**Background**

Car-body plants hold sheet panels in welding jigs and robot grippers. Each panel is located by a round hole and must then be pulled down onto a support beside it. The operator runs and repairs its own lines, and a stopped line costs far more than a clamp. It needs a pneumatic centering hook pin clamp: a pin that locates the panel's hole, with one hook that comes out of it and clamps.

**Goals**

- Locate a panel on a 20 mm pin, even if it arrives 4 mm off centre.
- Clamp with 2,000 N at 6 bar, reaching at least 5 mm beyond the hole's edge.
- Draw a sprung panel down with at least 500 N anywhere in the hook's travel.
- Stay clamped when the air fails, yet let a fitter free the panel with hand tools.
- Open or close within 1 s, and last a million cycles between overhauls.
- Report both end positions, with the sensor usable on either broad side.
- Let a fitter change a worn pin or a sensor without opening the drive.

**Constraints**

- Over all at most 130 x 85 x 380 mm, and 4 kg.
- The bracket has two columns, 30 mm apart, with rows at 16 mm pitch: 8 mm dowels, M8 screws, dowels, screws. It ends 56 mm below its top row. The pin's axis stands 57.5 mm from it.
- The panel's support belongs to the fixture and can be shimmed.
- In a gripper, a panel of up to 20 kg may hang from the clamp.
- Air comes through G1/8 fittings with throttles; signals use 24 V DC and a four-contact M8 plug.
- Weld spatter, dust and grease are normal.
- 600 clamps a year, at a middle price. The maker is a machine shop: dedicated press or forging dies don't pay, and any mould must be simple.

## Design

**What the 2,000 N does to the clamp**

The support stands on the fixture, so the clamping force returns through the bracket. The hook presses about 15 mm from the pin's axis, 72.4 mm from the bracket: 2,000 x 72.4 = 145 N m. If the housing tips about its top edge, each lower M8 screw takes 145,000 x 56 / (2 x (56² + 24²)) = 1.1 kN, which 15 mm of thread in aluminium carries. Inside the clamp, the hook feels 2,000 x 14.9 = 30 N m that tries to tip it over.

A 20 kg panel adds 196 N, a tenth of the clamping force. Clamping therefore sizes the parts.

**Holding without air**

A cylinder that pulls the hook directly needs 2,000 / 0.6 = 3,333 mm², a bore just over 65 mm. That fits in 85 mm, but it lets go when the air fails, so it needs a separate lock. A self-locking wedge at 6° needs 12 / tan 6° = 114 mm of stroke for 12 mm of lift. It slides across the hook's travel, so cylinder and rod travel would need 228 mm of a length of 130 mm.

I choose a toggle. It moves the hook fast at first, multiplies force at the end and locks past its dead centre. An ordinary toggle is longest when straight, so to pull down it needs its fixed pivot above the load, in the hook's way. Here the 14 mm crank arm folds below its pivot, and 49 mm links reach back up past the pivot to the hook pin. The hook lifts 11.8 mm.

The crank stops 3° past centre. The links' line then passes the pivot by 0.52 mm, so 2,000 N presses the crank onto its stop with 1.0 N m. The opening stroke has 16 N m to undo that and the friction.

**Choosing the bore**

The cylinder stands 21.5 mm beside the pin's axis and drives a slot in the crank through a 45 mm stroke. A 30 mm piston gives 0.6 x 707 = 424 N. At the stroke's ends this becomes 424 x 21.5 / cos² 46.3° = 19 N m.

The weak place is early in the hook's travel. With the crank 65° before centre, 10.6 N m on an 11.1 mm lever gives 950 N without friction. I estimate 600 N with it. A 25 mm piston would give 0.69 of that, about 420 N, and miss the 500 N. So 30 mm it is.

The slanted slot also pushes the clevis sideways with 424 x tan 46.3° = 444 N. Two rollers in hardened steel tracks take this, which spares the rod's bush and seal.

**A toggle needs a spring**

A stiff toggle would turn a small error in height into a very large force. The links must bow round the pivot anyway, so the bow becomes the spring. Each link carries 1,000 N at 22.5 mm offset through a section of 11 x 4.6 mm: about 260 MPa, and more on the inside of the curve. They are hardened 42CrMo4, laser cut and ground.

Links and hook together should give 0.37 mm at 2,000 N, an estimate to confirm by test. The support is shimmed until the upper face of the panel on it would lie 0.37 mm above the closed nose. A nose that hangs in the play of its four running fits, at least 4 x 0.04 = 0.16 mm, leaves the force some 860 N short, so the last shims follow the measured force. The hook dips 0.01 mm lower at dead centre, which adds less than 100 N for a moment. I leave out an adjuster, since the fixture has shims already. The price is sensitivity: another 0.1 mm adds some 540 N.

**A hook that hides in a 20 mm pin**

The hook must stand 6 mm outside the pin when closed and inside it when open. A second actuator for the swing would need room and timing. Instead, a dog-leg slot in the hook rides on a fixed guide pin. The nose first rises a little over 3 mm straight, so it doesn't scrape the panel, and then the hook swings 7°. When open, the nose's corners lie 8.7 mm from the axis, where the tapered pin's radius is 8.9 mm.

The hook is 10 mm thick. Its neck is 6.8 mm deep at the throat, where 2,000 N gives about 280 MPa, counted as a plain rectangle; the rounded back raises it. I choose hardened 42CrMo4; fatigue in the curved throat still has to be worked out. The 30 N m of tipping becomes 30 / 0.027 = 1,100 N on the guide pin and on the hook pin's rollers. Two steel round covers hold both, so the aluminium has no sliding contact there.

**The locating pin as a wear part**

Pin and plate are one piece, held by four M5 screws and located by dowels. Two M6 threads jack it off, and its slot lets it lift over the hook. Cut from solid it would need a 340 cm³ block for about 40 cm³ of steel, so it is investment cast in 16MnCr5, then machined, case-hardened and ground on its foot.

**Housing: one body for all the dowels**

Two equal halves would split the bracket's dowel columns between them. I mill one 100 x 50 x 150 mm body from 6061-T6, with the cavity cut from the back, and close it with a rear wall 14.8 mm thick. In steel, the estimated 1.26 kg of housing and wall would become 3.7 kg. Corners of 5 mm radius let a stout cutter reach 35 mm deep. The wall's upper dowel places it; the lower one sits in a slot, so their distance needs no close tolerance.

At 600 a year most metal parts come from bar, plate or sheet. Only the pin needs a casting pattern, and one simple mould makes both the sensor's shell and the cap for the other side.

**Ends of stroke and signals**

The user's throttles set about 90 mm/s. Half a kilogram at that speed holds 0.002 J, so rubber rings suffice in place of air cushions. The upper ring acts only in the last 0.5 mm; dead centre lies 2.2 mm before the end, so the ring takes no force at the clamping point and can't push the crank back over it when the air fails.

The clevis carries a steel flag under each sensor seat. The sensor has two coils, which the flag passes at 1.2 mm. The flag's edge reaches the "closed" coil's middle 1.7 mm before the end, after dead centre. The circuit board sits outside the housing, and no cable moves. The air goes straight into barrel and head.

**Bought parts**

I buy the sintered bronze crank bushes, guide pin, dowels, clip, seals, guide band, screws, coils, light pipes and M8 plug.

**Assembly and repair**

The crank, links and clevis are built on the bench and laid in from the back as one cartridge. The rear wall follows, then the hook from above, its pin and rollers through the side openings, and the round covers with the guide pin. The rod screws into the clevis, the barrel goes on, and pin, sensor and side covers come last.

The barrel comes off with four screws for a new piston seal. With the air vented and the far side cover off, a 5 mm punch tapped into a cup in the crank unlocks the clamp.

**Check against the brief**

- 20 mm pin, 4 mm off centre: met; the tip's flank has a 5.0 mm radius, which leaves 5.0 mm all round.
- 2,000 N at 6 bar: to be tested, with the support shimmed.
- Reach beyond the hole: met, 16 - 10 = 6 mm against 5 mm.
- 500 N throughout: to be tested; estimated at 600 N.
- Hold without air: met by geometry; with the upper ring relaxed, the crank is still 2.4° past centre. Hand release: to be tested; I expect taps of 350 to 500 N.
- 1 s per stroke: met at 90 mm/s, 0.5 s.
- A million cycles: to be tested, after a fatigue sum for the hook and the links' laser-cut edges.
- Both signals, either side: met in layout, with a flag under each seat, but on the rear seat the two signals swap contacts. That "closed" never switches before dead centre, only 0.5 mm away, is to be tested.
- Pin and sensor changed from outside: met, four screws each; while the sensor is off, its window stands open to dust. If the buyer counts that as opening the drive, the window needs a plastic pane.
- Size: met, 114 x 75.4 x 343.5 mm of 130 x 85 x 380 mm. Mass: met, an estimated 3.35 kg of 4 kg.
- Bracket: met, with columns 30 mm apart, rows at 16 mm and the axis at 57.5 mm. Below the bracket, cover screws stand 6.9 mm proud of the mounting face.
- 20 kg in a gripper: met for a panel that hangs still with its centre below the hook; moved by a robot, to be tested.
- Fittings, supply and plug: met, with G1/8 ports, 24 V DC and four M8 contacts.
- Spatter, dust and grease: to be tested.
- Price: not costed; casting, mould and machining must be priced before release.

Most of the weak spots stay open. A support 0.37 mm too high doubles the force and brings the hook to its estimated fatigue limit. A hook that cracks in a gripper drops the panel, so the clamping force must be measured at each support once it is shimmed, and again when the sheet's thickness changes or a new clamp or hook is fitted. I must also ask the buyer whether a second clamp holds the panel; if not, the gripper needs a catch. The hook's slot is open to spatter, so it needs cleaning and grease, and probably a wiper, which isn't in the model yet. The guide pin has only 5.5 mm of steel to the cover tongue's edge, because the 45 mm cover has no room for more; the pin bears on some 8 x 5 mm of each seat, where 550 N is a mere 14 MPa. The locating pin's cheeks thin to 2 mm near the slot's top; their side load and case depth are yet to be calculated.

design.py (build123d, millimetres) builds the pieces and their assembly, and ends with product, the parts list, where each made piece names the folder of its shop programs. Its other words: bodies: what moves as one, the first standing still; joins: how the copies of a body hold; joints: a tree, each at 0 in the pose drawn; flexible: thin and springy; stops: copies that meet at the end of a range; loops: pins that close a linkage; followers: pushed along until they touch; cables: drawn only; order: each copy with the way it comes from, and how far; show: about six seconds of the product at work; stands: false if it is held, hung or bolted down; mounted: what a wall, door or bench holds; along: threaded on before the wire is fixed; pushed: stays until it is moved on; in_place: wound, tied or threaded where it sits; carries: the load of its use; yearly: how many are made in a year; spec: the ratings, loads, sizes and flows of such a product; drives: what moves each axis; tools: tool points with their payload. Part 1 of 2:

FILE: design.py
"""Pneumatic centering hook pin clamp: 30 mm piston, one hook, 20 mm pin."""

from collections import namedtuple
from itertools import accumulate, groupby
from math import acos, asin, atan2, cos, degrees, hypot, pi, radians, sin, sqrt, tan

from build123d import *


# ---- Housing: x from the pin axis, z from its top face ----
LENGTH, WIDTH, HEIGHT = 100, 50, 150
LEFT = -42.5
RIGHT, HALF = LEFT + LENGTH, WIDTH / 2
FRONT, REAR = -1, 1
LEAD_IN = 0.3
MOUNT_Y, MOUNT_DOWEL_ROWS, MOUNT_THREAD_ROWS = 15, (-8, -40), (-24, -56)  # mounting face: 8 H7 and M8, each 30 x 32
CROSS_SCREWS, CROSS_SINK = ((25, -14.5), (-30, -140)), 5.2
INDEX_MARK = (0, -11.5)
OPENING_L, OPENING_W = 33, 10.4
OPENING_R = 2.5
CAVITY = 10.2  # half the width of the toggle's room
CAVITY_LEFT, CAVITY_RIGHT, CAVITY_TOP, CAVITY_FLOOR, CAVITY_R = -30, 45, -12, -127, 5
BAY_X, BAY_Z = -36, (-78, -85)  # room for the links' bows; it ends above the far side cover's screw
NECK_X, NECK_Z, SHOULDER_X, SHOULDER_Z, SLOPE_Z = 18, -21, 36, -30, (-57, -69)  # metal left for the mounting holes
WELL_W, WELL_FLOOR = 27, -146  # room for the clevis
WALL_TOP, WALL_BROW, WALL_EAR_Z, WALL_NOTCH, WALL_PLAY = -9.5, 30, -134, (-15, 0, -130), 0.1  # the rear wall's recess
WALL_DOWELS, DOWEL_D, DOWEL_L = ((24, -24.5), (-22, -137)), 6, 14
DOWEL_SLOT_L, WALL_DOWEL_DEEP = 7.5, 8  # the upper dowel places the rear wall; the lower one sits in a slot, and only keeps it from turning
WINDOW_W, WINDOW_H, WINDOW_Z = 18, 51, -95.5  # behind the side covers, for greasing; through the far one a 5 mm punch reaches the crank's horn
FLAG_WINDOW_W, FLAG_WINDOW_L = 10, 62  # under the sensor

# ---- Centering pin ----
PLATE_L, PLATE_T = 85, 10
PIN_D, PIN_FOOT, PIN_H, TIP_R = 20, 25, 80, 5
SLOT_W, SLOT_L, SLOT_TOP = 10.2, 46, 59.5
PLATE_SCREW_X, PLATE_DOWEL_X, PLATE_ROW, PLATE_SINK = 32.5, 17.5, 15, 6
PLATE_DOWEL_DEEP, SPRING_PIN_D, SPRING_PIN_L, SPRING_PIN_DEEP = 6.5, 5, 20, 10.7
PIN_ROOT_R = 0.7  # a sharp root would crack in the quench

# ---- Covers ----
# The rear has a second round cover, and the far end a second side cover
COVER_D, COVER_Z, COVER_SCREW_X = 45, -36, 17.5
COVER_T, TONGUE_W, TONGUE_L, COVER_PLAY, COVER_GAP = 5, 22, 43, 0.06, 0.1
SIDE_W, SIDE_H, SIDE_T, SIDE_R, SIDE_Z = 47.5, 71.5, 0.91, 2, -103.25
SIDE_SCREWS = ((17, -89), (-7, -134))  # y, z
LABEL_W, LABEL_H, LABEL_T, LABEL_R, LABEL_X = 30, 52, 0.46, 3, -25.7
LABEL_STUDS = ((-12, 23), (12, -23))
WASHER_T = 1

# ---- Cylinder: z from the floor ----
OFFSET = 21.5
BORE, STROKE, BAR = 30, 45, 6
SQUARE, CORNER_D, BARREL_H, HEAD_H = 45, 58.5, 73.5, 30
FLANGE_L, FLANGE_T = 72, 10
TOP = BARREL_H + HEAD_H + FLANGE_T + HEIGHT
PORT_D, PORT_PITCH, PORT_CORE = 9.728, 0.907, 8.8  # G1/8, ISO 228
PORT_FACE_D, PORT_FACE_DEEP, BARREL_PORT, HEAD_PORT = 15, 0.5, 8.5, 19
TIE_PITCH, TIE_SINK = 32, 25.5
FLANGE_SCREW_X, FLANGE_SCREW_Y, FLANGE_SINK = 29, 18, 3.5  # button heads ISO 7380 sink in the flange, and leave more than a diameter of it to clamp
BORE_FLOOR, SPIGOT_H, PILOT_D, PILOT_H, PILOT_PLAY = 9.5, 3, 20, 2.5, 0.06
BUMPER_D, BUMPER_HOLE, BUMPER_T, BUMPER_RECESS, BUMPER_PRESS = 24, 17, 3, 2, 0.4  # NBR, 50 Shore A
CUSHION = 0.5  # the piston squeezes the upper bumper so far before the crank meets its stop
DRAIN_W, DRAIN_DEEP = 6, 1.5  # from the rod's wiper across the flange to its far edge
BYPASS_D, BYPASS_X, BYPASS_DEEP = 8, 10, 2  # leads the air under each bumper, to the piston's whole face
FACE_RING, FACE_GROOVE_W, FACE_GROOVE_DEEP, CORD = 33, 2, 1.15, 1.5
GALLERY_D, ROD_BUSH_D, ROD_BUSH_L, ROD_BUSH_Z, ROD_BUSH_BORE, ROD_BUSH_EDGE = 17, 16, 8, 22.5, 12.04, 0.5
ROD_BUSH_PRESS = 0.06  # H7/u8, which alone keeps the bush out of the gallery; its bore has room to close
SEAL_D, SEAL_W, SEAL_Z, LAND_D, LIP_D = 18, 4.5, 32.5, 12.6, 15
ROD_D, ROD_THREAD, ROD_NECK, ROD_RELIEF, ROD_STUDS = 11.96, 8, 6.1, 2.65, (14, 11.5)
KEY_AF, KEY_DEEP, KEY_PILOT, KEY_PILOT_DEEP = 4.05, 5, 4.1, 6  # socket in the rod's lower end, for a 4 mm hexagon key ISO 2936
PISTON_D, PISTON_SOCKET_D, PISTON_SOCKET_L = 29.6, 8.5, 3
CROWN_D, CROWN_H = 25, 4  # only the piston's crown comes down beside the lower port, and clears a G1/8 stud up to 9 long
SPANNER_X, SPANNER_D, SPANNER_DEEP = 7.5, 3, 4  # two holes in the crown, for a pin spanner
STRIP_D, STRIP_T, STRIP_Z, STRIP_W = 26.85, 1.5, 5.2, 4  # the band runs with 0.12 of play in the coated bore
RING_D, RING_Z, RING_W = 23, 10.5, 2.65

# ---- Toggle: x and z as for the housing ----
PIVOT_Z, CRANK_ARM, LINK_L, OVER_CENTRE = -86, 14, 49, 3
PIVOT_D, KNEE_D, AXLE_D, PRESS, RUN = 10, 10, 8, 0.02, 0.04  # the bores are H7; press and running play are ground on the pins
BUSH_D, BUSH_L, COLLAR_D, KNEE_END_L, GUIDE_L = 14, 10, 12, 4.6, 32
PIN_EDGE = 0.5
AXLE_HEAD_D, AXLE_HEAD_H, AXLE_ROOM = 10.5, 2, 7  # the clevis pin's ends run in reliefs so deep in the cavity's sides
CLIP_D, CLIP_T, CLIP_MOUTH, CLIP_GROOVE_D, CLIP_GROOVE_W = 11, 0.7, 4.1, 5, 0.75  # DIN 6799 5
ROLLER_D, ROLLER_W, ROLLER_GAP, RACE_W = 11.92, 4.4, 0.1, 12
RACE_OVERRUN, SLOT_OVERRUN = 2.5, 1.5  # the ground flanks run so far past a roller's last place
CRANK_T, CRANK_R, EYE_R, LUG_X, LUG_R = 10, 10.5, 7.5, (19.5, 25.5), 2.5
HORN_H, CUP_Z, CUP_R, CUP_DEEP = 18, 12, 4, 2  # a tap in the horn's cup unlocks the toggle without air
LINK_T, LINK_GAP, LINK_BOW, LINK_BACK = 4.6, 0.2, 6, 22  # both faces are ground, so that the pair runs free between the walls
CLEVIS_W, CLEVIS_T, CLEVIS_L, FORK_L, FORK_W = 16, 20, 36, 24.5, 10.3
TRACK_W, TRACK_T, TRACK_SEAT, TRACK_ENDS = 22, 4.55, 4.6, (-62.5, -132.5)
TRACK_PLAY, TRACK_END_PLAY = 0.05, 0.5  # a track slips into its seat, and is bedded in retaining compound
TRACK_R, TRACK_SEAT_R = 8.5, 7.5  # it bears on its ground sides and clears the corners of its seat
STOP_L, STOP_H, STOP_SEAT, STOP_X, STOP_Z, STOP_PLAY = 18, 10, 15, 23.5, -44.5, 0.06
FLAG_W, FLAG_T, FLAG_R, FLAG_RISE, FLAG_WEB, FLAG_TIP, FLAG_SCREWS = 8, 0.91, 1, 10, -8.5, -3, (-14.5, -20.5)

# ---- Hook ----
HOOK_T, HOOK_TOP, HOOK_REACH, HOOK_HEAD = 10, 41, 16, 11.5
NOSE_Z, NOSE_W, SHANK_X, THROAT_Z, THROAT_R, THROAT_CORNER = 23.3, 2.2, -8.5, 25.5, 8, 1.65
CREST_R, HOOK_EDGE = 8, 3
BACK_R, BACK_LEAN = 7, 11
EDGE_END_Z, EDGE_RUN_OUT = -2, 2  # the back's round edges run out inside the housing
GUIDE_Z, CAM_STRAIGHT, CAM_BEND, CAM_OVERRUN, CAM_W = -24, 4, 6, 0.5, 8.16
CAM_LAG = 0.25  # degrees of swing that the play in the slot takes
HOOK_BELLY_X, HOOK_BELLY_R, HOOK_EYE_R, HOOK_NECK_R = -1, 11, 9, 20

# ---- Sensor: x as for the housing, y along its length, z from its gasket ----
SENSOR_Z, SENSOR_LEFT, SENSOR_W, SENSOR_L = -91.7, -3, 47, 66
GASKET_FREE, GASKET_T, SLEEVE_D = 1.2, 0.8, 6.9  # steel sleeves take the screws' force, and set the foam's squeeze
SENSOR_RIGHT = SENSOR_LEFT + SENSOR_W
BEVEL_X, BEVEL_Y, SENSOR_R = 33.5, 15.5, 3
BRIM_H, SHELL_H, WALL, DRAFT = 6 - GASKET_T, 12.7 - GASKET_T, 2, 1
HUMP_X, HUMP_L, SNOUT_W, HUMP_R = (9.5, 31.5), 47, 13, 1.5
RIB_X, RIB_W, RIB_H = (13.2, 27.8), 2.4, 3.5
SENSOR_SCREWS = ((6, 27), (6, -27), (38.5, 12.5), (38.5, -12.5))
BOSS_D, POST_D, POST_Y, POST_HOLE = 9.5, 4.6, 10, 1.7
BOARD_X, BOARD_L, BOARD_T, BOARD_Z, BOARD_HOLE = (11, 32.5), 56, 1, 2, 2.4
COIL_D, COIL_L, COIL_Y = 8, 6.6, 23.5  # the vane's edge reaches a coil's middle in the last 2 mm of each stroke
SOCKET_X, SOCKET_SIZE, LEAD_PLUG_SIZE, LEAD_PLUG_OUT = 24.5, (4.25, 6, 2.9), (5, 5, 1.9), 2  # JST SH
WIRE_D, WIRE_Y, LOOP_X, LOOP_R = 0.6, (-1.5, -0.5, 0.5, 1.5), 19, 2.1  # the leads' loop lets the board be plugged in outside the shell
LAMP_X, LAMP_Y, PIPE_D, PIPE_HOLE, PIPE_Z = 13.8, (0, 4.5, -4.5), 2, 2.1, 7.5
PIPE_HEAD_D, PIPE_HEAD_H, PIPE_TIP_D = 2.8, 0.6, 0.4
PLUG_D, PLUG_L, PLUG_TAIL_D, PLUG_TAIL_L, PLUG_Z = 8, 9, 6.5, 7.5, 6.3  # M8 x 1, IEC 61076-2-104
CONTACTS = ((-1.7, -0.5), (-1.1, 1.45), (1.1, 1.45), (1.7, -0.5))  # 1, 2, 4 and 3, seen on the plug's face
PLUG_FLATS, PLUG_FLATS_L, BULKHEAD_X, BULKHEAD_T = 5.4, 2.4, 37.6, 1.5  # the plug's tail is potted between two walls

# ---- Places that follow from the sizes ----
SLOT_ANGLE = degrees(atan2(STROKE / 2, OFFSET))
CLEVIS_Z = PIVOT_Z + STROKE / 2
BUMPERS_Z = (BORE_FLOOR - BUMPER_RECESS, BARREL_H - SPIGOT_H + BUMPER_RECESS - BUMPER_T)
PISTON_Z = BUMPERS_Z[0] + BUMPER_T + STROKE
PISTON_H = BUMPERS_Z[1] + CUSHION - PISTON_Z
ROD_L = TOP + CLEVIS_Z - CLEVIS_L - PISTON_Z - PISTON_H
RACE_ENDS = (CLEVIS_Z + RACE_OVERRUN, TRACK_ENDS[1])
ROLLER_Y = CLEVIS_T / 2 + ROLLER_GAP + ROLLER_W / 2
AXLE_GRIP = 2 * (ROLLER_Y + ROLLER_GAP) + ROLLER_W


def toggle(angle):
    """The knee's x and z and the hook pin's z, with the crank so far past dead centre."""
    x, z = CRANK_ARM * sin(radians(angle)), PIVOT_Z - CRANK_ARM * cos(radians(angle))
    return x, z, z + sqrt(LINK_L**2 - x**2)


KNEE_X, KNEE_Z, HOOK_PIN_Z = toggle(OVER_CENTRE)
LINK_LEAN = degrees(asin(KNEE_X / LINK_L))
LIFT = toggle(OVER_CENTRE - 2 * SLOT_ANGLE)[2] - HOOK_PIN_Z
DIP = HOOK_PIN_Z - toggle(0)[2]  # the hook is lowest at dead centre
HEAD_X, HEAD_Z = HOOK_HEAD / 2 - HOOK_REACH, HOOK_TOP - HOOK_HEAD / 2
SWING = degrees(atan2(-HEAD_X, HEAD_Z - HOOK_PIN_Z)) + CAM_LAG  # brings the hook's head onto the pin's axis
THRUST = round(BAR / 10 * pi * BORE**2 / 4)

UP = (Align.CENTER, Align.CENTER, Align.MIN)
PITCH = {3: 0.5, 5: 0.8, 6: 1, 8: 1.25, PORT_D: PORT_PITCH}
CORE = {3: 2.5, 5: 4.2, 6: 5, 8: 6.8, PORT_D: PORT_CORE}
CLEARANCE = {3: 3.2, 5: 5.5, 6: 6.6}
COUNTERBORE = {5: 10, 6: 11}
POINT = 140


# ---- Holes: each starts at a face, and runs into the metal along "way" ----
Bore = namedtuple("Bore", "kind at way d depth drill drilled")


def drilled(at, way, d, depth):
    return Bore("drill", at, way, d, depth, d, depth)


def sunk(at, way, d, depth):
    return Bore("sink", at, way, d, depth, d, depth)


def tapped(at, way, d, depth):
    return Bore("tap", at, way, d, depth, CORE[d], depth + 2 * PITCH[d])


def reamed(at, way, d, depth):
    return Bore("ream", at, way, d, depth, round(d - 0.2, 1), depth + 1)


def hole_size(hole):
    return hole.kind, hole.d, hole.depth


def flat_bottomed(hole):
    return hole.kind == "sink" or hole.d == PORT_D


def hole_shape(hole):
    r, core = hole.d / 2, hole.drill / 2
    mouth = [(r + LEAD_IN, 0), (r, LEAD_IN)] if hole.kind == "ream" else [(r, 0)]
    pilot = [(core, hole.depth), (core, hole.drilled)] if hole.drilled > hole.depth else []
    point = 0 if flat_bottomed(hole) else core / tan(radians(POINT / 2))
    with BuildPart() as shape:
        with BuildSketch(Plane.XZ):
            Polygon((0, 0), *mouth, (r, hole.depth), *pilot, (0, hole.drilled + point), align=None)
        revolve(axis=Axis.Z)
    return shape.part


def cut_holes(holes):
    for _, same in groupby(sorted(holes, key=hole_size), hole_size):
        same = list(same)
        hole, places = same[0], [Plane(h.at, z_dir=h.way) for h in same]
        with Locations(*places):
            add(hole_shape(hole), mode=Mode.SUBTRACT)


def port(z):
    return [sunk((SQUARE / 2, 0, z), (-1, 0, 0), PORT_FACE_D, PORT_FACE_DEEP), tapped((SQUARE / 2 - PORT_FACE_DEEP, 0, z), (-1, 0, 0), PORT_D, 7.4)]


# ---- Sketches that several pieces use ----
def obround(start, end, width):
    with BuildSketch() as sketch:
        SlotCenterPoint(((start[0] + end[0]) / 2, (start[1] + end[1]) / 2), end, width)
    return sketch.sketch


def wrapped(*circles):
    """The outline round circles (x, y, radius), listed counter-clockwise."""
    corners = []
    for (x0, y0, r0), (x1, y1, r1) in zip(circles, circles[1:] + circles[:1]):
        out = atan2(y1 - y0, x1 - x0) - acos((r0 - r1) / hypot(x1 - x0, y1 - y0))
        corners.append((Vector(x0 + r0 * cos(out), y0 + r0 * sin(out)), Vector(x1 + r1 * cos(out), y1 + r1 * sin(out))))
    with BuildSketch() as sketch:
        with BuildLine():
            for (start, end), (after, _) in zip(corners, corners[1:] + corners[:1]):
                Line(start, end)
                TangentArc(end, after, tangent=end - start)
        make_face()
    return sketch.sketch


def corners_at(builder, *places):
    return [builder.vertices().sort_by_distance((*place, 0))[0] for place in places]


def rim(builder, d, z):
    return [e for e in builder.edges().filter_by(GeomType.CIRCLE) if abs(2 * e.radius - d) < 1e-3 and (e.arc_center - Vector(0, 0, z)).length < 1e-3]


def ring(outside, inside, length, edge=0.0):
    with BuildPart() as part:
        with BuildSketch():
            Circle(outside / 2)
            Circle(inside / 2, mode=Mode.SUBTRACT)
        extrude(amount=length)
        if edge:
            chamfer(part.edges().filter_by(GeomType.CIRCLE), edge)
    return part.part


# ---- Housing ----
FAR_SIDE = ((BAY_X, SHOULDER_Z), (BAY_X, BAY_Z[0]), (CAVITY_LEFT, BAY_Z[1]), (CAVITY_LEFT, CAVITY_FLOOR))


def cavity_sketch():
    well = [(OFFSET - WELL_W / 2, WELL_FLOOR), (OFFSET + WELL_W / 2, WELL_FLOOR)]
    with BuildSketch() as sketch:
        Polygon((NECK_X, CAVITY_TOP), (-NECK_X, CAVITY_TOP), (-NECK_X, NECK_Z), *FAR_SIDE,
                (well[0][0], CAVITY_FLOOR), *well, (well[1][0], CAVITY_FLOOR), (CAVITY_RIGHT, CAVITY_FLOOR), (CAVITY_RIGHT, SLOPE_Z[1]),
                (SHOULDER_X, SLOPE_Z[0]), (SHOULDER_X, SHOULDER_Z), (NECK_X, SHOULDER_Z), align=None)
        fillet(sketch.vertices() - corners_at(sketch, (-NECK_X, NECK_Z)), CAVITY_R)
    return sketch.sketch


def wall_sketch(play=0.0):
    """It reaches both cross screws, and leaves the housing whole round the holes of its top, bottom and mounting face."""
    notch_left, notch_right, notch_top = WALL_NOTCH
    with BuildSketch() as sketch:
        Polygon((WALL_BROW, WALL_TOP), (-WALL_BROW, WALL_TOP), (-WALL_BROW, NECK_Z), *FAR_SIDE, (BAY_X, WALL_EAR_Z), (BAY_X, WELL_FLOOR),
                (notch_left, WELL_FLOOR), (notch_left, notch_top), (notch_right, notch_top), (notch_right, WELL_FLOOR), (CAVITY_RIGHT, WELL_FLOOR),
                (CAVITY_RIGHT, SLOPE_Z[1]), (SHOULDER_X, SLOPE_Z[0]), (SHOULDER_X, SHOULDER_Z), (WALL_BROW, NECK_Z), align=None)
        fillet(sketch.vertices(), CAVITY_R)
        if play:
            offset(amount=-play)
    return sketch.sketch


def rounded(x, y, width, height, radius):
    with BuildSketch() as sketch:
        with Locations((x, y)):
            RectangleRounded(width, height, radius)
    return sketch.sketch


def opening_sketch():
    return rounded(0, 0, OPENING_L, OPENING_W, OPENING_R)


def side_window_sketch():
    return rounded(0, WINDOW_Z, WINDOW_W, WINDOW_H, CAVITY_R)


def flag_window_sketch():
    return rounded(OFFSET, SENSOR_Z, FLAG_WINDOW_W, FLAG_WINDOW_L, OPENING_R)


def tongue_sketch(z=0.0, play=0.0):
    reach = (TONGUE_L - TONGUE_W) / 2
    return obround((0, z - reach), (0, z + reach), TONGUE_W - play)


def track_seat_sketch():
    return rounded(OFFSET, sum(TRACK_ENDS) / 2, TRACK_W, TRACK_ENDS[0] - TRACK_ENDS[1] + TRACK_W, TRACK_SEAT_R)


def track_sketch(stock=0.0):
    return rounded(OFFSET, sum(TRACK_ENDS) / 2, TRACK_W - TRACK_PLAY + 2 * stock, TRACK_ENDS[0] - TRACK_ENDS[1] + TRACK_W - TRACK_END_PLAY, TRACK_R + 2 * stock)


def race_sketch(stock=0.0):
    return obround((OFFSET, RACE_ENDS[0] + stock), (OFFSET, RACE_ENDS[1] - stock), RACE_W - 2 * stock)


def stop_sketch(x=0.0, z=0.0, play=0.0):
    reach = (STOP_L - STOP_H) / 2
    return obround((x - reach, z), (x + reach, z), STOP_H - play)


def cheek_holes(side):
    inward = (0, -side, 0)
    return [*(tapped((x, side * HALF, SENSOR_Z + y), inward, 5, 10.5) for x, y in SENSOR_SCREWS),
            *(tapped((x, side * (HALF - COVER_T), COVER_Z), inward, 5, HALF - COVER_T - CAVITY + 2) for x in (-COVER_SCREW_X, COVER_SCREW_X))]


def cut_cheek(cheek, side):
    """The seats that face each other across the cavity: for the crank's bush, a track, the stop block and a round cover."""
    inside = Plane.XZ.offset(-side * CAVITY)
    for sketch, depth in ((tongue_sketch(COVER_Z), HALF), (track_seat_sketch(), TRACK_SEAT), (race_sketch(), AXLE_ROOM),
                          (stop_sketch(STOP_X, STOP_Z), STOP_SEAT - CAVITY), (flag_window_sketch(), HALF)):
        extrude(inside * sketch, depth, dir=(0, side, 0), mode=Mode.SUBTRACT)
    with Locations(Plane((0, side * CAVITY, PIVOT_Z), z_dir=(0, side, 0))):
        Cylinder(BUSH_D / 2, BUSH_L, align=UP, mode=Mode.SUBTRACT)
    floor = cheek.faces().filter_by(Plane.XZ).filter_by(lambda face: abs(face.center().Y - side * CAVITY) < 1e-3).sort_by(SortBy.AREA)[-1]
    chamfer([edge for mouth in floor.inner_wires() for edge in mouth.edges()], LEAD_IN)
    with Locations(Plane((0, side * HALF, COVER_Z), z_dir=(0, -side, 0))):
        Cylinder(COVER_D / 2, COVER_T, align=UP, mode=Mode.SUBTRACT)


def housing_holes():
    inward, down, up = (0, 1, 0), (0, 0, -1), (0, 0, 1)
    holes = cheek_holes(FRONT)
    holes += [tapped((x, y, z), (way, 0, 0), 5, 9.3) for x, way in ((LEFT, 1), (RIGHT, -1)) for y, z in SIDE_SCREWS]
    holes += [reamed((x, CAVITY, z), (0, -1, 0), DOWEL_D - PRESS, DOWEL_L / 2) for x, z in WALL_DOWELS]
    holes += [drilled((LABEL_X + x, -HALF, SENSOR_Z + z), inward, 3, 6.5) for x, z in LABEL_STUDS]
    holes.append(drilled((INDEX_MARK[0], -HALF, INDEX_MARK[1]), inward, 1.5, 3))
    for x, z in CROSS_SCREWS:
        holes += [sunk((x, -HALF, z), inward, COUNTERBORE[5], CROSS_SINK), drilled((x, -HALF, z), inward, CLEARANCE[5], HALF + CAVITY + 0.5)]
    for side in (FRONT, REAR):
        holes += [reamed((RIGHT, side * MOUNT_Y, z), (-1, 0, 0), 8, 12) for z in MOUNT_DOWEL_ROWS]
        holes += [tapped((RIGHT, side * MOUNT_Y, z), (-1, 0, 0), 8, 15) for z in MOUNT_THREAD_ROWS]
        for end in (-1, 1):
            dowel = (end * PLATE_DOWEL_X, side * PLATE_ROW, 0)
            holes.append(drilled(dowel, down, SPRING_PIN_D, SPRING_PIN_DEEP) if side == FRONT else reamed(dowel, down, DOWEL_D - PRESS, PLATE_DOWEL_DEEP))
            holes.append(tapped((end * PLATE_SCREW_X, side * PLATE_ROW, 0), down, 5, 9.3))
            holes.append(tapped((OFFSET + end * FLANGE_SCREW_X, side * FLANGE_SCREW_Y, -HEIGHT), up, 6, 14))
    return holes


def make_housing():
    with BuildPart() as housing:
        with Locations((LEFT + LENGTH / 2, 0, -HEIGHT / 2)):
            Box(LENGTH, WIDTH, HEIGHT)
        back = Plane.XZ.offset(-HALF)
        extrude(back * wall_sketch(), HALF - CAVITY, dir=(0, -1, 0), mode=Mode.SUBTRACT)
        extrude(back * cavity_sketch(), HALF + CAVITY, dir=(0, -1, 0), mode=Mode.SUBTRACT)
        extrude(opening_sketch(), CAVITY_TOP - CAVITY_R, mode=Mode.SUBTRACT)
        chamfer(housing.faces().sort_by(Axis.Z)[-1].inner_wires()[0].edges(), LEAD_IN)
        extrude(Plane.YZ * side_window_sketch(), LENGTH, both=True, mode=Mode.SUBTRACT)
        with Locations((OFFSET, 0, -HEIGHT)):
            Cylinder(PILOT_D / 2, HEIGHT + WELL_FLOOR + 2, align=UP, mode=Mode.SUBTRACT)
            Cone(PILOT_D / 2 + LEAD_IN, PILOT_D / 2, LEAD_IN, align=UP, mode=Mode.SUBTRACT)
        cut_cheek(housing, FRONT)
        cut_holes(housing_holes())
    return housing.part


def dowel_slot_sketch():
    """It points at the upper dowel, and so takes up what their distance is off."""
    upper, lower = (Vector(place) for place in WALL_DOWELS)
    reach = (upper - lower).normalized() * (DOWEL_SLOT_L - DOWEL_D - PRESS) / 2
    return obround(tuple(lower - reach), tuple(lower + reach), DOWEL_D + PRESS)


def wall_holes():
    outward, (dowel_x, dowel_z) = (0, 1, 0), WALL_DOWELS[0]
    return [*cheek_holes(REAR), reamed((dowel_x, CAVITY, dowel_z), outward, DOWEL_D + PRESS, WALL_DOWEL_DEEP),
            *(tapped((x, CAVITY, z), outward, 5, 11.2) for x, z in CROSS_SCREWS)]


def make_rear_wall():
    """It closes the cavity flush with the housing's back, and is drawn in by the two cross screws."""
    with BuildPart() as wall:
        inside = Plane.XZ.offset(-CAVITY)
        extrude(inside * wall_sketch(WALL_PLAY), HALF - CAVITY, dir=(0, 1, 0))
        chamfer(wall.edges().group_by(Axis.Y)[0], LEAD_IN)
        extrude(inside * dowel_slot_sketch(), WALL_DOWEL_DEEP, dir=(0, 1, 0), mode=Mode.SUBTRACT)
        cut_cheek(wall, REAR)
        cut_holes(wall_holes())
    return wall.part


# ---- Centering pin ----
def pin_tip():
    """Radius and height at which the taper runs into the tip."""
    rise = PIN_H - TIP_R - PIN_FOOT
    lean = acos(TIP_R / hypot(PIN_D / 2, rise)) - atan2(rise, PIN_D / 2)
    return TIP_R * cos(lean), PIN_H - TIP_R + TIP_R * sin(lean)


def pin_slot_sketch():
    reach = (SLOT_L - SLOT_W) / 2
    return obround((-reach, 0), (reach, 0), SLOT_W)


def pin_holes():
    holes, up = [], (0, 0, 1)
    for end in (-1, 1):
        for y in (-PLATE_ROW, PLATE_ROW):
            holes += [drilled((end * PLATE_SCREW_X, y, 0), up, CLEARANCE[5], PLATE_T + 0.5), sunk((end * PLATE_SCREW_X, y, PLATE_T), (0, 0, -1), COUNTERBORE[5], PLATE_SINK)]
        holes.append(tapped((end * PLATE_SCREW_X, 0, 0), up, 6, PLATE_T + 2.5))
        holes.append(drilled((end * PLATE_DOWEL_X, -PLATE_ROW, 0), up, SPRING_PIN_D, PLATE_T + 0.5))  # 5 H11
        holes.append(reamed((end * PLATE_DOWEL_X, PLATE_ROW, 0), up, DOWEL_D + PRESS / 2, PLATE_T + 1))  # 6 H7
    return holes


def make_centering_pin():
    with BuildPart() as pin:
        Box(PLATE_L, WIDTH, PLATE_T, align=UP)
        with BuildSketch(Plane.XZ):
            with BuildLine():
                Polyline((0, PIN_H), (0, PLATE_T), (PIN_D / 2, PLATE_T), (PIN_D / 2, PIN_FOOT), pin_tip())
                RadiusArc(pin_tip(), (0, PIN_H), -TIP_R)
            make_face()
        revolve(axis=Axis.Z)
        fillet(rim(pin, PIN_D, PLATE_T), PIN_ROOT_R)
        extrude(pin_slot_sketch(), PLATE_T, mode=Mode.SUBTRACT)
        extrude(Plane.YZ * obround((0, 0), (0, SLOT_TOP - SLOT_W / 2), SLOT_W), PIN_D / 2 + 1, both=True, mode=Mode.SUBTRACT)
        cut_holes(pin_holes())
    return pin.part


# ---- Hook: drawn in the housing's x and z, about its middle plane ----
def polar(radius, angle):
    return radius * cos(radians(angle)), radius * sin(radians(angle))


CREST_CENTRE, BACK_CENTRE, BACK_OUT = Vector(HEAD_X, HOOK_TOP - CREST_R), Vector(HEAD_X, HOOK_TOP - BACK_R), Vector(polar(1, BACK_LEAN))
NAPE = BACK_CENTRE + BACK_OUT * BACK_R


def on_back(z):
    return Vector(NAPE.X + (NAPE.Y - z) * tan(radians(BACK_LEAN)), z)


def hook_sketch():
    nose, root = NOSE_W - HOOK_REACH, on_back(GUIDE_Z)
    arch = (nose, THROAT_Z + sqrt(THROAT_R**2 - (nose - SHANK_X + THROAT_R) ** 2))
    with BuildSketch() as sketch:
        with BuildLine():
            Polyline(arch, (nose, NOSE_Z), (-HOOK_REACH, NOSE_Z), (-HOOK_REACH, HEAD_Z))
            RadiusArc((-HOOK_REACH, HEAD_Z), (HEAD_X, HOOK_TOP), HOOK_HEAD / 2)
            RadiusArc((HEAD_X, HOOK_TOP), NAPE, BACK_R)
            Polyline(NAPE, root, (SHANK_X, GUIDE_Z), (SHANK_X, THROAT_Z))
            RadiusArc((SHANK_X, THROAT_Z), arch, -THROAT_R)
        make_face()
        add(wrapped((0, HOOK_PIN_Z, HOOK_EYE_R), (HOOK_BELLY_X, GUIDE_Z, HOOK_BELLY_R)))
        fillet(corners_at(sketch, arch), THROAT_CORNER)
        fillet(corners_at(sketch, (SHANK_X, GUIDE_Z + HOOK_BELLY_R), (root.X, GUIDE_Z + HOOK_BELLY_R)), HOOK_NECK_R)
    return sketch.sketch


def cam_sketch():
    """The dog-leg slot: straight while the nose leaves the panel, then slanted to swing the head into the pin."""
    arm = GUIDE_Z - HOOK_PIN_Z - LIFT
    bend, end = Vector(0, GUIDE_Z - CAM_STRAIGHT), Vector(-arm * sin(radians(SWING)), HOOK_PIN_Z + arm * cos(radians(SWING)))
    with BuildSketch() as sketch:
        with BuildLine(mode=Mode.PRIVATE) as path:
            FilletPolyline((0, GUIDE_Z + CAM_OVERRUN), bend, end + (end - bend).normalized() * CAM_OVERRUN, radius=CAM_BEND)
        SlotArc(path.wire(), CAM_W)
    return sketch.sketch


def hook_edge_sketch(at, out):
    """What is taken off the hook's two edges, across its outline."""
    with BuildSketch(Plane(at, x_dir=out, z_dir=(out.Y, -out.X, 0))) as sketch:
        with Locations(((EDGE_RUN_OUT - HOOK_EDGE) / 2, 0)):
            Rectangle(EDGE_RUN_OUT + HOOK_EDGE, HOOK_T + 2)
        with Locations((-HOOK_T / 2, 0)):
            RectangleRounded(HOOK_T + 0.1, HOOK_T + 0.1, HOOK_EDGE, mode=Mode.SUBTRACT)
    return sketch.sketch


def make_hook():
    """Crest and back are rounded, so that a throat 7.5 deep still withdraws inside the round pin."""
    crest, nape, end = hook_edge_sketch((HEAD_X, HOOK_TOP), Vector(0, 1)), hook_edge_sketch(NAPE, BACK_OUT), on_back(EDGE_END_Z)
    with BuildPart() as hook:
        extrude(hook_sketch(), HOOK_T / 2, both=True)
        extrude(cam_sketch(), HOOK_T, both=True, mode=Mode.SUBTRACT)
        revolve(crest, Axis(CREST_CENTRE, (0, 0, 1)), 90, mode=Mode.SUBTRACT)
        revolve(nape, Axis(BACK_CENTRE, (0, 0, 1)), 90 - BACK_LEAN, mode=Mode.SUBTRACT)
        extrude(nape, (end - NAPE).length, dir=end - NAPE, mode=Mode.SUBTRACT)
        revolve(hook_edge_sketch(end, BACK_OUT), Axis(end + BACK_OUT * EDGE_RUN_OUT, (0, 0, 1)), 90, mode=Mode.SUBTRACT)
        cut_holes([reamed((0, HOOK_PIN_Z, side * HOOK_T / 2), (0, 0, -side), AXLE_D, HOOK_T) for side in (-1, 1)])
    return hook.part


# ---- Toggle ----
CRANK_TIP = polar(hypot(OFFSET, STROKE / 2) + SLOT_OVERRUN, SLOT_ANGLE)
CRANK_KNEE = (KNEE_X, KNEE_Z - PIVOT_Z)
CRANK_BORES = (((0, 0), PIVOT_D), (CRANK_KNEE, KNEE_D))


def crank_sketch():
    anvil = STOP_Z - STOP_H / 2 - PIVOT_Z
    with BuildSketch() as sketch:
        add(obround((0, 0), CRANK_TIP, 2 * CRANK_R))
        add(wrapped((0, 0, CRANK_R), (*CRANK_KNEE, EYE_R)))
        Polygon((LUG_X[0], CRANK_TIP[1]), (LUG_X[1], CRANK_TIP[1]), (LUG_X[1], anvil), (LUG_X[0], anvil), align=None)
        Polygon((0, 0), (CRANK_R, HORN_H), (-CRANK_R, HORN_H), (-CRANK_R, 0), align=None)
        with Locations((CUP_DEEP - CRANK_R - CUP_R, CUP_Z)):
            Circle(CUP_R, mode=Mode.SUBTRACT)
        roots = [(x, CRANK_TIP[1] + sqrt(CRANK_R**2 - (x - CRANK_TIP[0]) ** 2)) for x in LUG_X]
        fillet(corners_at(sketch, *roots, (0, HORN_H)), LUG_R)
        fillet(corners_at(sketch, (CRANK_R, -CRANK_ARM / 3)), EYE_R)
        chamfer(corners_at(sketch, *((x, anvil) for x in LUG_X), (-CRANK_R, HORN_H)), LEAD_IN)
    return sketch.sketch


def crank_slot_sketch():
    return obround(polar(OFFSET - SLOT_OVERRUN, SLOT_ANGLE), CRANK_TIP, RACE_W)


def make_crank():
    with BuildPart() as crank:
        extrude(crank_sketch(), CRANK_T / 2, both=True)
        extrude(crank_slot_sketch(), CRANK_T, both=True, mode=Mode.SUBTRACT)
        chamfer([edge for face in crank.faces().filter_by(Plane.XY) for edge in face.inner_wires()[0].edges()], LEAD_IN)
        cut_holes([reamed((*at, side * CRANK_T / 2), (0, 0, -side), d, CRANK_T) for at, d in CRANK_BORES for side in (-1, 1)])
    return crank.part


def link_sketch(stock=0.0):
    """Bowed round the crank's pivot, which lies between its eyes at dead centre. The bow is the toggle's spring, and limits its force."""
    eye = EYE_R + stock
    with BuildSketch() as sketch:
        add(wrapped((0, 0, eye), (0, LINK_L, eye), (-LINK_BOW, LINK_L / 2, LINK_BACK)))
        split(bisect_by=Plane.YZ, keep=Keep.BOTTOM)
        with Locations((0, LINK_L / 2)):
            Circle(LINK_L / 2 - eye, mode=Mode.SUBTRACT)
        with Locations((0, 0), (0, LINK_L)):
            Circle(eye)
    return sketch.sketch


def link_holes():
    return [reamed((0, y, z), (0, 0, way), AXLE_D, LINK_T + 1) for y in (0, LINK_L) for z, way in ((LINK_T, -1), (0, 1))]


def make_link():
    with BuildPart() as link:
        extrude(link_sketch(), LINK_T)
        cut_holes(link_holes())
    return link.part


def clevis_sketch():
    with BuildSketch() as sketch:
        Circle(CLEVIS_W / 2)
        Rectangle(CLEVIS_W, CLEVIS_L, align=(Align.CENTER, Align.MAX))
    return sketch.sketch


def fork_sketch():
    with BuildSketch(Plane.YZ) as sketch:
        Rectangle(2 * FORK_L, FORK_W)
    return sketch.sketch


def clevis_holes():
    return [reamed((0, 0, CLEVIS_T / 2), (0, 0, -1), AXLE_D, CLEVIS_T + 0.5), tapped((0, -CLEVIS_L, 0), (0, 1, 0), ROD_THREAD, CLEVIS_L - FORK_L + 4),
            *(tapped((0, y, side * CLEVIS_T / 2), (0, 0, -side), 3, 6.5) for y in FLAG_SCREWS for side in (-1, 1))]


def make_clevis():
    with BuildPart() as clevis:
        extrude(clevis_sketch(), CLEVIS_T / 2, both=True)
        extrude(fork_sketch(), CLEVIS_W, both=True, mode=Mode.SUBTRACT)
        cut_holes(clevis_holes())
    return clevis.part


# Each pin's steps from one end: diameter, length, and whether it is ground
PIVOT_STEPS = ((PIVOT_D - RUN, CAVITY + BUSH_L - LINK_GAP - CRANK_T / 2, True), (PIVOT_D + PRESS, CRANK_T, True),
               (COLLAR_D, CAVITY - LINK_GAP - CRANK_T / 2, False), (PIVOT_D - RUN, BUSH_L, True))
KNEE_STEPS = ((AXLE_D + PRESS, KNEE_END_L, True), (KNEE_D - RUN, CRANK_T + 2 * LINK_GAP, True), (AXLE_D + PRESS, KNEE_END_L, True))
CLEVIS_PIN_STEPS = ((AXLE_D - RUN, AXLE_HEAD_H + AXLE_GRIP, True), (AXLE_HEAD_D, AXLE_HEAD_H, False))
HOOK_PIN_STEPS = ((AXLE_D - RUN, AXLE_GRIP, True),)


def step_ends(steps):
    """Where the steps begin and end, from the pin's middle."""
    ends = list(accumulate((length for _, length, _ in steps), initial=0))
    return [z - ends[-1] / 2 for z in ends]


def stepped_pin(steps):
    ends = step_ends(steps)
    with BuildPart() as pin:
        with BuildSketch(Plane.XZ):
            for (d, length, _), z in zip(steps, ends):
                with Locations((0, z)):
                    Rectangle(d / 2, length, align=Align.MIN)
        revolve(axis=Axis.Z)
        chamfer(rim(pin, steps[0][0], ends[0]) + rim(pin, steps[-1][0], ends[-1]), PIN_EDGE)
    return pin.part


def make_pivot_pin():
    """It is pressed into the crank up to its collar."""
    return stepped_pin(PIVOT_STEPS)


def make_knee_pin():
    """It turns in the crank; the links are pressed on up to its shoulders."""
    return stepped_pin(KNEE_STEPS)


def make_hook_pin():
    return stepped_pin(HOOK_PIN_STEPS)


def make_clevis_pin():
    """A slip fit in the clevis; its head and a clip keep a roller on each end."""
    with BuildPart() as pin:
        add(stepped_pin(CLEVIS_PIN_STEPS))
        with BuildSketch(Plane.XY.offset(-AXLE_GRIP / 2)):
            Circle(AXLE_D / 2)
            Circle(CLIP_GROOVE_D / 2, mode=Mode.SUBTRACT)
        extrude(amount=-CLIP_GROOVE_W, mode=Mode.SUBTRACT)
    return pin.part


def make_roller():
    return ring(ROLLER_D, AXLE_D, ROLLER_W, LEAD_IN)


def make_track():
    with BuildPart() as track:
        extrude(track_sketch(), TRACK_T)
        extrude(race_sketch(), TRACK_T, mode=Mode.SUBTRACT)
        chamfer(track.edges().filter_by(Plane.XY), LEAD_IN)
    return track.part


def make_stop_block():
    with BuildPart() as block:
        extrude(stop_sketch(play=STOP_PLAY), STOP_SEAT - STOP_PLAY, both=True)
        chamfer(block.edges().filter_by(Plane.XY), LEAD_IN)
    return block.part


def make_flag():
    """A Z of sheet: its foot on the clevis, its vane beyond the track, under the sensor's coils."""
    foot, vane, low = FLAG_T / 2, FLAG_RISE - FLAG_T / 2, FLAG_SCREWS[1]
    with BuildPart() as flag:
        with BuildSketch(Plane.YZ):
            with BuildLine():
                FilletPolyline((low, foot), (FLAG_WEB, foot), (FLAG_WEB, vane), (FLAG_TIP, vane), radius=FLAG_R + FLAG_T / 2)
            trace(line_width=FLAG_T)
        extrude(amount=FLAG_W / 2, both=True)
        with Locations((0, low, foot)):
            Cylinder(FLAG_W / 2, FLAG_T)
        with Locations(*((0, y, foot) for y in FLAG_SCREWS)):
            Cylinder(CLEARANCE[3] / 2, FLAG_T, mode=Mode.SUBTRACT)
    return flag.part


# ---- Covers ----
TONGUE_H = HALF - COVER_T - CAVITY
RACE_DEEP, GUIDE_DEEP = 4.6, 6  # the races' floors hold the hook pin and its rollers endwise
OPEN_OVERRUN = 1  # the open hook rises 0.3 more as the lower bumper gives
RACE_TOP = HOOK_PIN_Z + LIFT + OPEN_OVERRUN - COVER_Z


def cover_race_sketch():
    return obround((0, -COVER_D / 2), (0, RACE_TOP), RACE_W)


def cover_holes():
    return [reamed((0, GUIDE_Z - COVER_Z, TONGUE_H), (0, 0, -1), AXLE_D + PRESS, GUIDE_DEEP),
            *(drilled((x, 0, 0), (0, 0, -1), CLEARANCE[5], COVER_T + 0.3) for x in (-COVER_SCREW_X, COVER_SCREW_X))]


def make_round_cover():
    """Its tongue reaches through the wall, holds the guide pin and leads the hook pin's roller."""
    with BuildPart() as cover:
        with BuildSketch():
            Circle(COVER_D / 2 - COVER_GAP)
        extrude(amount=-COVER_T)
        extrude(tongue_sketch(play=COVER_PLAY), TONGUE_H)
        extrude(Plane.XY.offset(TONGUE_H) * cover_race_sketch(), -RACE_DEEP, mode=Mode.SUBTRACT)
        chamfer(cover.edges().group_by(Axis.Z)[-1], LEAD_IN)
        cut_holes(cover_holes())
    return cover.part


def make_side_cover():
    with BuildPart() as cover:
        with BuildSketch():
            RectangleRounded(SIDE_W, SIDE_H, SIDE_R)
            with Locations(*((y, z - SIDE_Z) for y, z in SIDE_SCREWS)):
                Circle(CLEARANCE[5] / 2, mode=Mode.SUBTRACT)
        extrude(amount=SIDE_T)
    return cover.part


def make_rating_plate():
    with BuildPart() as plate:
        with BuildSketch():
            RectangleRounded(LABEL_W, LABEL_H, LABEL_R)
            with Locations(*LABEL_STUDS):
                Circle(CLEARANCE[3] / 2, mode=Mode.SUBTRACT)
        extrude(amount=LABEL_T)
    return plate.part


# ---- Cylinder ----
TIES = [(x * TIE_PITCH / 2, y * TIE_PITCH / 2) for x in (-1, 1) for y in (-1, 1)]
FLANGE_SCREWS = [(x * FLANGE_SCREW_X, y * FLANGE_SCREW_Y) for x in (-1, 1) for y in (-1, 1)]
MOUTH_L, MOUTH_ANGLE = 1, 30  # lead-in for the piston seal
BARREL_BYPASS = sunk((BYPASS_X, 0, BORE_FLOOR), (0, 0, -1), BYPASS_D, BUMPER_RECESS + BYPASS_DEEP)
HEAD_BYPASS = sunk((BYPASS_X, 0, -SPIGOT_H), (0, 0, 1), BYPASS_D, BUMPER_RECESS + BYPASS_DEEP)


def square_sketch():
    with BuildSketch() as sketch:
        Rectangle(SQUARE, SQUARE)
        Circle(CORNER_D / 2, mode=Mode.INTERSECT)
    return sketch.sketch


def barrel_holes():
    holes = port(BARREL_PORT)
    for x, y in TIES:
        holes += [sunk((x, y, 0), (0, 0, 1), 9.5, TIE_SINK), drilled((x, y, 0), (0, 0, 1), CLEARANCE[5], BARREL_H / 2 + 1), drilled((x, y, BARREL_H), (0, 0, -1), CLEARANCE[5], BARREL_H / 2 + 1)]
    return holes


def make_barrel():
    with BuildPart() as barrel:
        extrude(square_sketch(), BARREL_H)
        with Locations((0, 0, BORE_FLOOR)):
            Cylinder(BORE / 2, BARREL_H, align=UP, mode=Mode.SUBTRACT)
            Cylinder(BUMPER_D / 2, 2 * BUMPER_RECESS, mode=Mode.SUBTRACT)
        with Locations((0, 0, BARREL_H - MOUTH_L)):
            Cone(BORE / 2, BORE / 2 + MOUTH_L * tan(radians(MOUTH_ANGLE)), MOUTH_L, align=UP, mode=Mode.SUBTRACT)
        cut_holes([*barrel_holes(), BARREL_BYPASS])
    return barrel.part


def head_holes():
    holes = [*port(HEAD_PORT), drilled((SQUARE / 2, 0, HEAD_PORT), (-1, 0, 0), 5, (SQUARE - GALLERY_D) / 2 + 1)]
    holes += [tapped((x, y, 0), (0, 0, 1), 5, 13.5) for x, y in TIES]
    for x, y in FLANGE_SCREWS:
        holes += [sunk((x, y, HEAD_H), (0, 0, 1), COUNTERBORE[6], FLANGE_SINK), drilled((x, y, HEAD_H + FLANGE_T), (0, 0, -1), CLEARANCE[6], FLANGE_T - FLANGE_SINK + 0.5)]
    return holes


def drain_sketch():
    return obround((-FLANGE_L / 2 - DRAIN_W, 0), (-DRAIN_W / 2, 0), DRAIN_W)


def make_cylinder_head():
    top = HEAD_H + FLANGE_T + PILOT_H
    with BuildPart() as head:
        extrude(square_sketch(), HEAD_H)
        with Locations((0, 0, HEAD_H)):
            Box(FLANGE_L, WIDTH, FLANGE_T, align=UP)
        Cylinder((PILOT_D - PILOT_PLAY) / 2, top, align=UP)
        Cylinder((BORE - PILOT_PLAY) / 2, 2 * SPIGOT_H)
        with BuildSketch():
            Circle(FACE_RING / 2 + FACE_GROOVE_W)
            Circle(FACE_RING / 2, mode=Mode.SUBTRACT)
        extrude(amount=FACE_GROOVE_DEEP, mode=Mode.SUBTRACT)
        for d, start, end in ((BUMPER_D, -SPIGOT_H, BUMPER_RECESS - SPIGOT_H), (GALLERY_D, -SPIGOT_H, ROD_BUSH_Z), (ROD_BUSH_D, ROD_BUSH_Z, ROD_BUSH_Z + ROD_BUSH_L),
                              (LAND_D, ROD_BUSH_Z, top), (SEAL_D, SEAL_Z, SEAL_Z + SEAL_W), (LIP_D, SEAL_Z, top)):
            with Locations((0, 0, start)):
                Cylinder(d / 2, end - start, align=UP, mode=Mode.SUBTRACT)
        mouths = ((PILOT_D - PILOT_PLAY, top), (LIP_D, top), (BORE - PILOT_PLAY, -SPIGOT_H), (BUMPER_D, -SPIGOT_H), (ROD_BUSH_D, ROD_BUSH_Z))
        chamfer([edge for d, z in mouths for edge in rim(head, d, z)], LEAD_IN)
        extrude(Plane.XY.offset(top) * drain_sketch(), -PILOT_H - DRAIN_DEEP, mode=Mode.SUBTRACT)
        cut_holes([*head_holes(), HEAD_BYPASS])
    return head.part


def piston_holes():
    return [drilled((x, 0, 0), (0, 0, 1), SPANNER_D, SPANNER_DEEP) for x in (-SPANNER_X, SPANNER_X)]

def make_piston():
    with BuildPart() as piston:
        Cylinder(CROWN_D / 2, CROWN_H, align=UP)
        with Locations((0, 0, CROWN_H)):
            Cylinder(PISTON_D / 2, PISTON_H - CROWN_H, align=UP)
        for d, z, width in ((STRIP_D, STRIP_Z, STRIP_W), (RING_D, RING_Z, RING_W)):
            with BuildSketch(Plane.XY.offset(z)):
                Circle(BORE / 2)
                Circle(d / 2, mode=Mode.SUBTRACT)
            extrude(amount=width, mode=Mode.SUBTRACT)
        with Locations((0, 0, PISTON_H)):
            CounterBoreHole(ROD_THREAD / 2, PISTON_SOCKET_D / 2, PISTON_SOCKET_L)
        edges = ((CROWN_D, 0), (PISTON_D, CROWN_H), (PISTON_D, PISTON_H), (PISTON_SOCKET_D, PISTON_H))
        chamfer([edge for d, z in edges for edge in rim(piston, d, z)], LEAD_IN)
        cut_holes(piston_holes())
    return piston.part


def make_piston_rod():
    with BuildPart() as rod:
        Cylinder(ROD_D / 2, ROD_L, align=UP)
        chamfer(rod.edges().filter_by(GeomType.CIRCLE), 0.5)
        for shoulder, stud in zip((Plane((0, 0, 0), z_dir=(0, 0, -1)), Plane.XY.offset(ROD_L)), ROD_STUDS):
            with Locations(shoulder):
                Cylinder(ROD_NECK / 2, ROD_RELIEF, align=UP)
                with Locations((0, 0, ROD_RELIEF)):
                    Cylinder(ROD_THREAD / 2, stud - ROD_RELIEF, align=UP)
        chamfer(rim(rod, ROD_THREAD, -ROD_STUDS[0]) + rim(rod, ROD_THREAD, ROD_L + ROD_STUDS[1]), 0.8)
        cut_holes([drilled((0, 0, -ROD_STUDS[0]), (0, 0, 1), KEY_PILOT, KEY_PILOT_DEEP)])
        with BuildSketch(Plane.XY.offset(-ROD_STUDS[0])):
            RegularPolygon(KEY_AF / 2, 6, major_radius=False)
        extrude(amount=KEY_DEEP, mode=Mode.SUBTRACT)
    return rod.part


def make_rod_bush():
    return ring(ROD_BUSH_D + ROD_BUSH_PRESS, ROD_BUSH_BORE, ROD_BUSH_L, ROD_BUSH_EDGE)


def make_bumper():
    return ring(BUMPER_D + BUMPER_PRESS, BUMPER_HOLE, BUMPER_T)


# ---- Sensor ----
def mirrored(*half):
    return [*half, *((x, -y) for x, y in reversed(half))]


BRIM = mirrored((SENSOR_LEFT, -SENSOR_L / 2), (BEVEL_X, -SENSOR_L / 2), (SENSOR_RIGHT, -BEVEL_Y))
GASKET_GRIP = 0.6  # it is stretched over the sleeves and the coils
GASKET_HOLES = ((SLEEVE_D - GASKET_GRIP, SENSOR_SCREWS), (COIL_D - GASKET_GRIP, mirrored((OFFSET, COIL_Y))))


def brim_sketch():
    with BuildSketch() as sketch:
        Polygon(*BRIM, align=None)
        fillet(sketch.vertices(), SENSOR_R)
    return sketch.sketch


def hump_sketch(wall=0.0):
    left, right, tip, end, neck = HUMP_X[0] + wall, HUMP_X[1] - wall, SENSOR_RIGHT - wall, HUMP_L / 2 - wall, SNOUT_W / 2 - wall
    with BuildSketch() as sketch:
        Polygon(*mirrored((left, -end), (right, -end), (right, -neck), (tip, -neck)), align=None)
        fillet(sketch.vertices(), HUMP_R - wall / 4)
    return sketch.sketch


def shell_skin():
    with BuildPart() as shell:
        extrude(brim_sketch(), BRIM_H, taper=DRAFT)
        extrude(hump_sketch(), SHELL_H, taper=DRAFT)
        for x in RIB_X:
            with BuildSketch(Plane.YZ.offset(x)):
                foot, crest = SENSOR_L / 2 - 0.3, HUMP_L / 2 - 0.3
                Polygon((-foot, BRIM_H), (foot, BRIM_H), (crest, BRIM_H + RIB_H), (-crest, BRIM_H + RIB_H), align=None)
            wedge = extrude(amount=RIB_W, both=True, mode=Mode.PRIVATE)
            with BuildSketch(Plane((x, 0, BRIM_H))):
                Rectangle(RIB_W, SENSOR_L)
            add(extrude(amount=RIB_H, taper=DRAFT, mode=Mode.PRIVATE) & wedge)
    return shell.part


def make_blanking_cap():
    """The sensor's moulding, left empty; it closes the seat that the sensor doesn't use. A flag runs under each seat."""
    with BuildPart() as shell:
        add(shell_skin())
        with BuildSketch():
            add(brim_sketch())
            offset(amount=-WALL)
            for x, y in SENSOR_SCREWS:
                add(obround((x, y), (x, 2 * y) if x < HUMP_X[0] else (2 * x, y), BOSS_D), mode=Mode.SUBTRACT)
        extrude(amount=BRIM_H - WALL, taper=DRAFT, mode=Mode.SUBTRACT)
        extrude(hump_sketch(WALL), SHELL_H - WALL, taper=DRAFT, mode=Mode.SUBTRACT)
        with BuildSketch(Plane((BULKHEAD_X, 0, SHELL_H - WALL), x_dir=(1, 0, 0), z_dir=(0, 0, -1))):
            Rectangle(BULKHEAD_T, SNOUT_W + 2 * WALL)
        add(extrude(amount=SHELL_H - WALL, taper=DRAFT, mode=Mode.PRIVATE) & shell_skin())
        post_h = SHELL_H - WALL - BOARD_Z - BOARD_T
        with Locations(*((OFFSET, y, BOARD_Z + BOARD_T) for y in (-POST_Y, POST_Y))):
            Cone(POST_D / 2, POST_D / 2 + post_h * tan(radians(DRAFT)), post_h, align=UP)
            Cylinder(POST_HOLE / 2, post_h - 0.4, align=UP, mode=Mode.SUBTRACT)
        with Locations(*SENSOR_SCREWS):
            Cylinder(SLEEVE_D / 2, BRIM_H, align=UP, mode=Mode.SUBTRACT)
    return shell.part


def shell_holes():
    return [drilled((SENSOR_RIGHT, 0, PLUG_Z), (-1, 0, 0), PLUG_TAIL_D, PLUG_TAIL_L), *(drilled((HUMP_X[0], y, PIPE_Z), (1, 0, 0), PIPE_HOLE, WALL + 1) for y in LAMP_Y)]


def make_sensor_shell():
    with BuildPart() as shell:
        add(make_blanking_cap())
        cut_holes(shell_holes())
    return shell.part


def make_gasket():
    with BuildPart() as gasket:
        with BuildSketch():
            add(brim_sketch())
            for size, places in GASKET_HOLES:
                with Locations(*places):
                    Circle(size / 2, mode=Mode.SUBTRACT)
        extrude(amount=GASKET_FREE)
    return gasket.part


def make_sensor_board():
    with BuildPart() as board:
        with BuildSketch():
            with Locations((sum(BOARD_X) / 2, 0)):
                Rectangle(BOARD_X[1] - BOARD_X[0], BOARD_L)
            with Locations((OFFSET, -POST_Y), (OFFSET, POST_Y)):
                Circle(BOARD_HOLE / 2, mode=Mode.SUBTRACT)
        extrude(amount=BOARD_T)
    return board.part


# ---- Bought parts ----
def make_cap_screw(d, length):
    head, key = {3: (5.5, 2.5), 5: (8.5, 4)}[d]
    with BuildPart() as screw:
        Cylinder(head / 2, d, align=UP)
        with Locations((0, 0, -length)):
            Cylinder(d / 2, length, align=UP)
        chamfer(rim(screw, head, d), head / 20)
        chamfer(rim(screw, d, -length), min(0.12 * d, 0.6))
        with BuildSketch(Plane.XY.offset(d)):
            RegularPolygon(key / 2, 6, major_radius=False, rotation=30)
        extrude(amount=-0.55 * d, mode=Mode.SUBTRACT)
    return screw.part


def make_flange_screw():
    with BuildPart() as screw:
        with BuildSketch(Plane.XZ):
            with BuildLine():
                Polyline((2.1, 3.3), (0, 3.3), (0, -16), (2.4, -16), (3, -15.4), (3, 0), (5.25, 0), (5.25, 0.5))
                RadiusArc((5.25, 0.5), (2.1, 3.3), -5.9)
            make_face()
        revolve(axis=Axis.Z)
        with BuildSketch(Plane.XY.offset(3.3)):
            RegularPolygon(2, 6, major_radius=False, rotation=30)
        extrude(amount=-2.1, mode=Mode.SUBTRACT)
    return screw.part


def make_board_screw():
    with BuildPart() as screw:
        with BuildSketch(Plane.XZ):
            Polygon((0, -6.5), (0.2, -6.5), (1.1, -4.7), (1.1, 0), (2.1, 0), (2.1, 1.1), (1.4, 1.8), (0, 1.8), align=None)
        revolve(axis=Axis.Z)
        with BuildSketch(Plane.XY.offset(1.8)):
            Rectangle(2.2, 0.5)
            Rectangle(0.5, 2.2)
        extrude(amount=-1, mode=Mode.SUBTRACT)
    return screw.part


def make_dowel(d, length):
    with BuildPart() as dowel:
        Cylinder(d / 2, length, align=UP)
        chamfer(dowel.edges().filter_by(GeomType.CIRCLE), 0.6)
    return dowel.part


def make_clip():
    with BuildPart() as clip:
        add(ring(CLIP_D, CLIP_GROOVE_D, CLIP_T))
        Box(CLIP_MOUTH, CLIP_D, CLIP_T, align=(Align.CENTER, Align.MAX, Align.MIN), mode=Mode.SUBTRACT)
    return clip.part


def make_split_tube(hole, wall, length):
    # A spring pin or sleeve is 0.3 to 0.5 over its hole when free; it is drawn as fitted
    outside = hole + 2 * PRESS
    with BuildPart() as pin:
        add(ring(outside, hole - 2 * wall, length))
        chamfer(rim(pin, outside, 0) + rim(pin, outside, length), wall / 4)
        Box(outside, 0.6, length, align=(Align.MIN, Align.CENTER, Align.MIN), mode=Mode.SUBTRACT)
    return pin.part


def make_drive_stud():
    with BuildPart() as stud:
        with BuildSketch(Plane.XZ):
            with BuildLine():
                Polyline((0, 1.9), (0, -6), (1.2, -6), (1.52, -5.4), (1.52, 0), (2.6, 0))
                TangentArc((0, 1.9), (2.6, 0), tangent=(1, 0))
            make_face()
        revolve(axis=Axis.Z)
    return stud.part


def make_o_ring(bore):
    with BuildPart() as o_ring:
        Torus((bore + CORD) / 2, CORD / 2)
    return o_ring.part


def make_piston_seal():
    with BuildPart() as seal:
        with BuildSketch(Plane.XZ):
            with Locations((RING_D / 2 + 2, 0)):
                RectangleRounded(4.1, 2.3, 1)
                with Locations((0, -1.4), (0, 1.4)):
                    Circle(0.9, mode=Mode.SUBTRACT)
        revolve(axis=Axis.Z)
    return seal.part


def make_rod_seal():
    """A U-cup that faces the air, with a wiper lip on its back."""
    inner, outer = ROD_D / 2, SEAL_D / 2
    with BuildPart() as seal:
        with BuildSketch(Plane.XZ):
            Polygon((inner - 0.3, 0.3), (inner + 0.7, 0.1), (inner + 1.5, 1.9), (outer - 0.7, 0.1), (outer + 0.3, 0.3), (outer, 2.5), (outer, SEAL_W),
                    (inner + 1.2, SEAL_W), (inner + 0.4, SEAL_W + 1.3), (inner - 0.15, SEAL_W + 1.3), (inner + 0.3, SEAL_W - 0.5), (inner + 0.1, 2.5), align=None)
        revolve(axis=Axis.Z)
    return seal.part


def make_guide_strip():
    with BuildPart() as strip:
        add(ring(STRIP_D + 2 * STRIP_T, STRIP_D, STRIP_W - 0.1))
        Box(BORE, 1, STRIP_W, align=(Align.MAX, Align.CENTER, Align.MIN), mode=Mode.SUBTRACT)
    return strip.part


def make_coil():
    with BuildPart() as coil:
        Cylinder(COIL_D / 2, COIL_L, align=UP)
        chamfer(rim(coil, COIL_D, 0), 0.5)
    return coil.part


PIPE_X = HUMP_X[0] + (PIPE_Z - PIPE_HEAD_D / 2) * tan(radians(DRAFT))


def make_light_pipe():
    """Its head seats on the shell; its frosted cone takes the lamp's light at any turn."""
    lamp, r = LAMP_X - PIPE_X, PIPE_D / 2
    with BuildPart() as pipe:
        with BuildSketch():
            Polygon((-PIPE_HEAD_H, 0), (lamp + r, 0), (lamp + r, PIPE_TIP_D / 2), (lamp - r, r), (0, r), (0, PIPE_HEAD_D / 2), (-PIPE_HEAD_H, PIPE_HEAD_D / 2), align=None)
        revolve(axis=Axis.X)
    return pipe.part


def make_lead_plug():
    """A rib on one side keys it."""
    length, width, height = LEAD_PLUG_SIZE
    with BuildPart() as plug:
        with BuildSketch(Plane.YZ.offset(-LEAD_PLUG_OUT)):
            with Locations((0, SOCKET_SIZE[2] / 2)):
                Rectangle(width, height)
                with Locations((width / 2, -height / 4)):
                    Rectangle(0.4, height / 2)
        extrude(amount=length)
    return plug.part
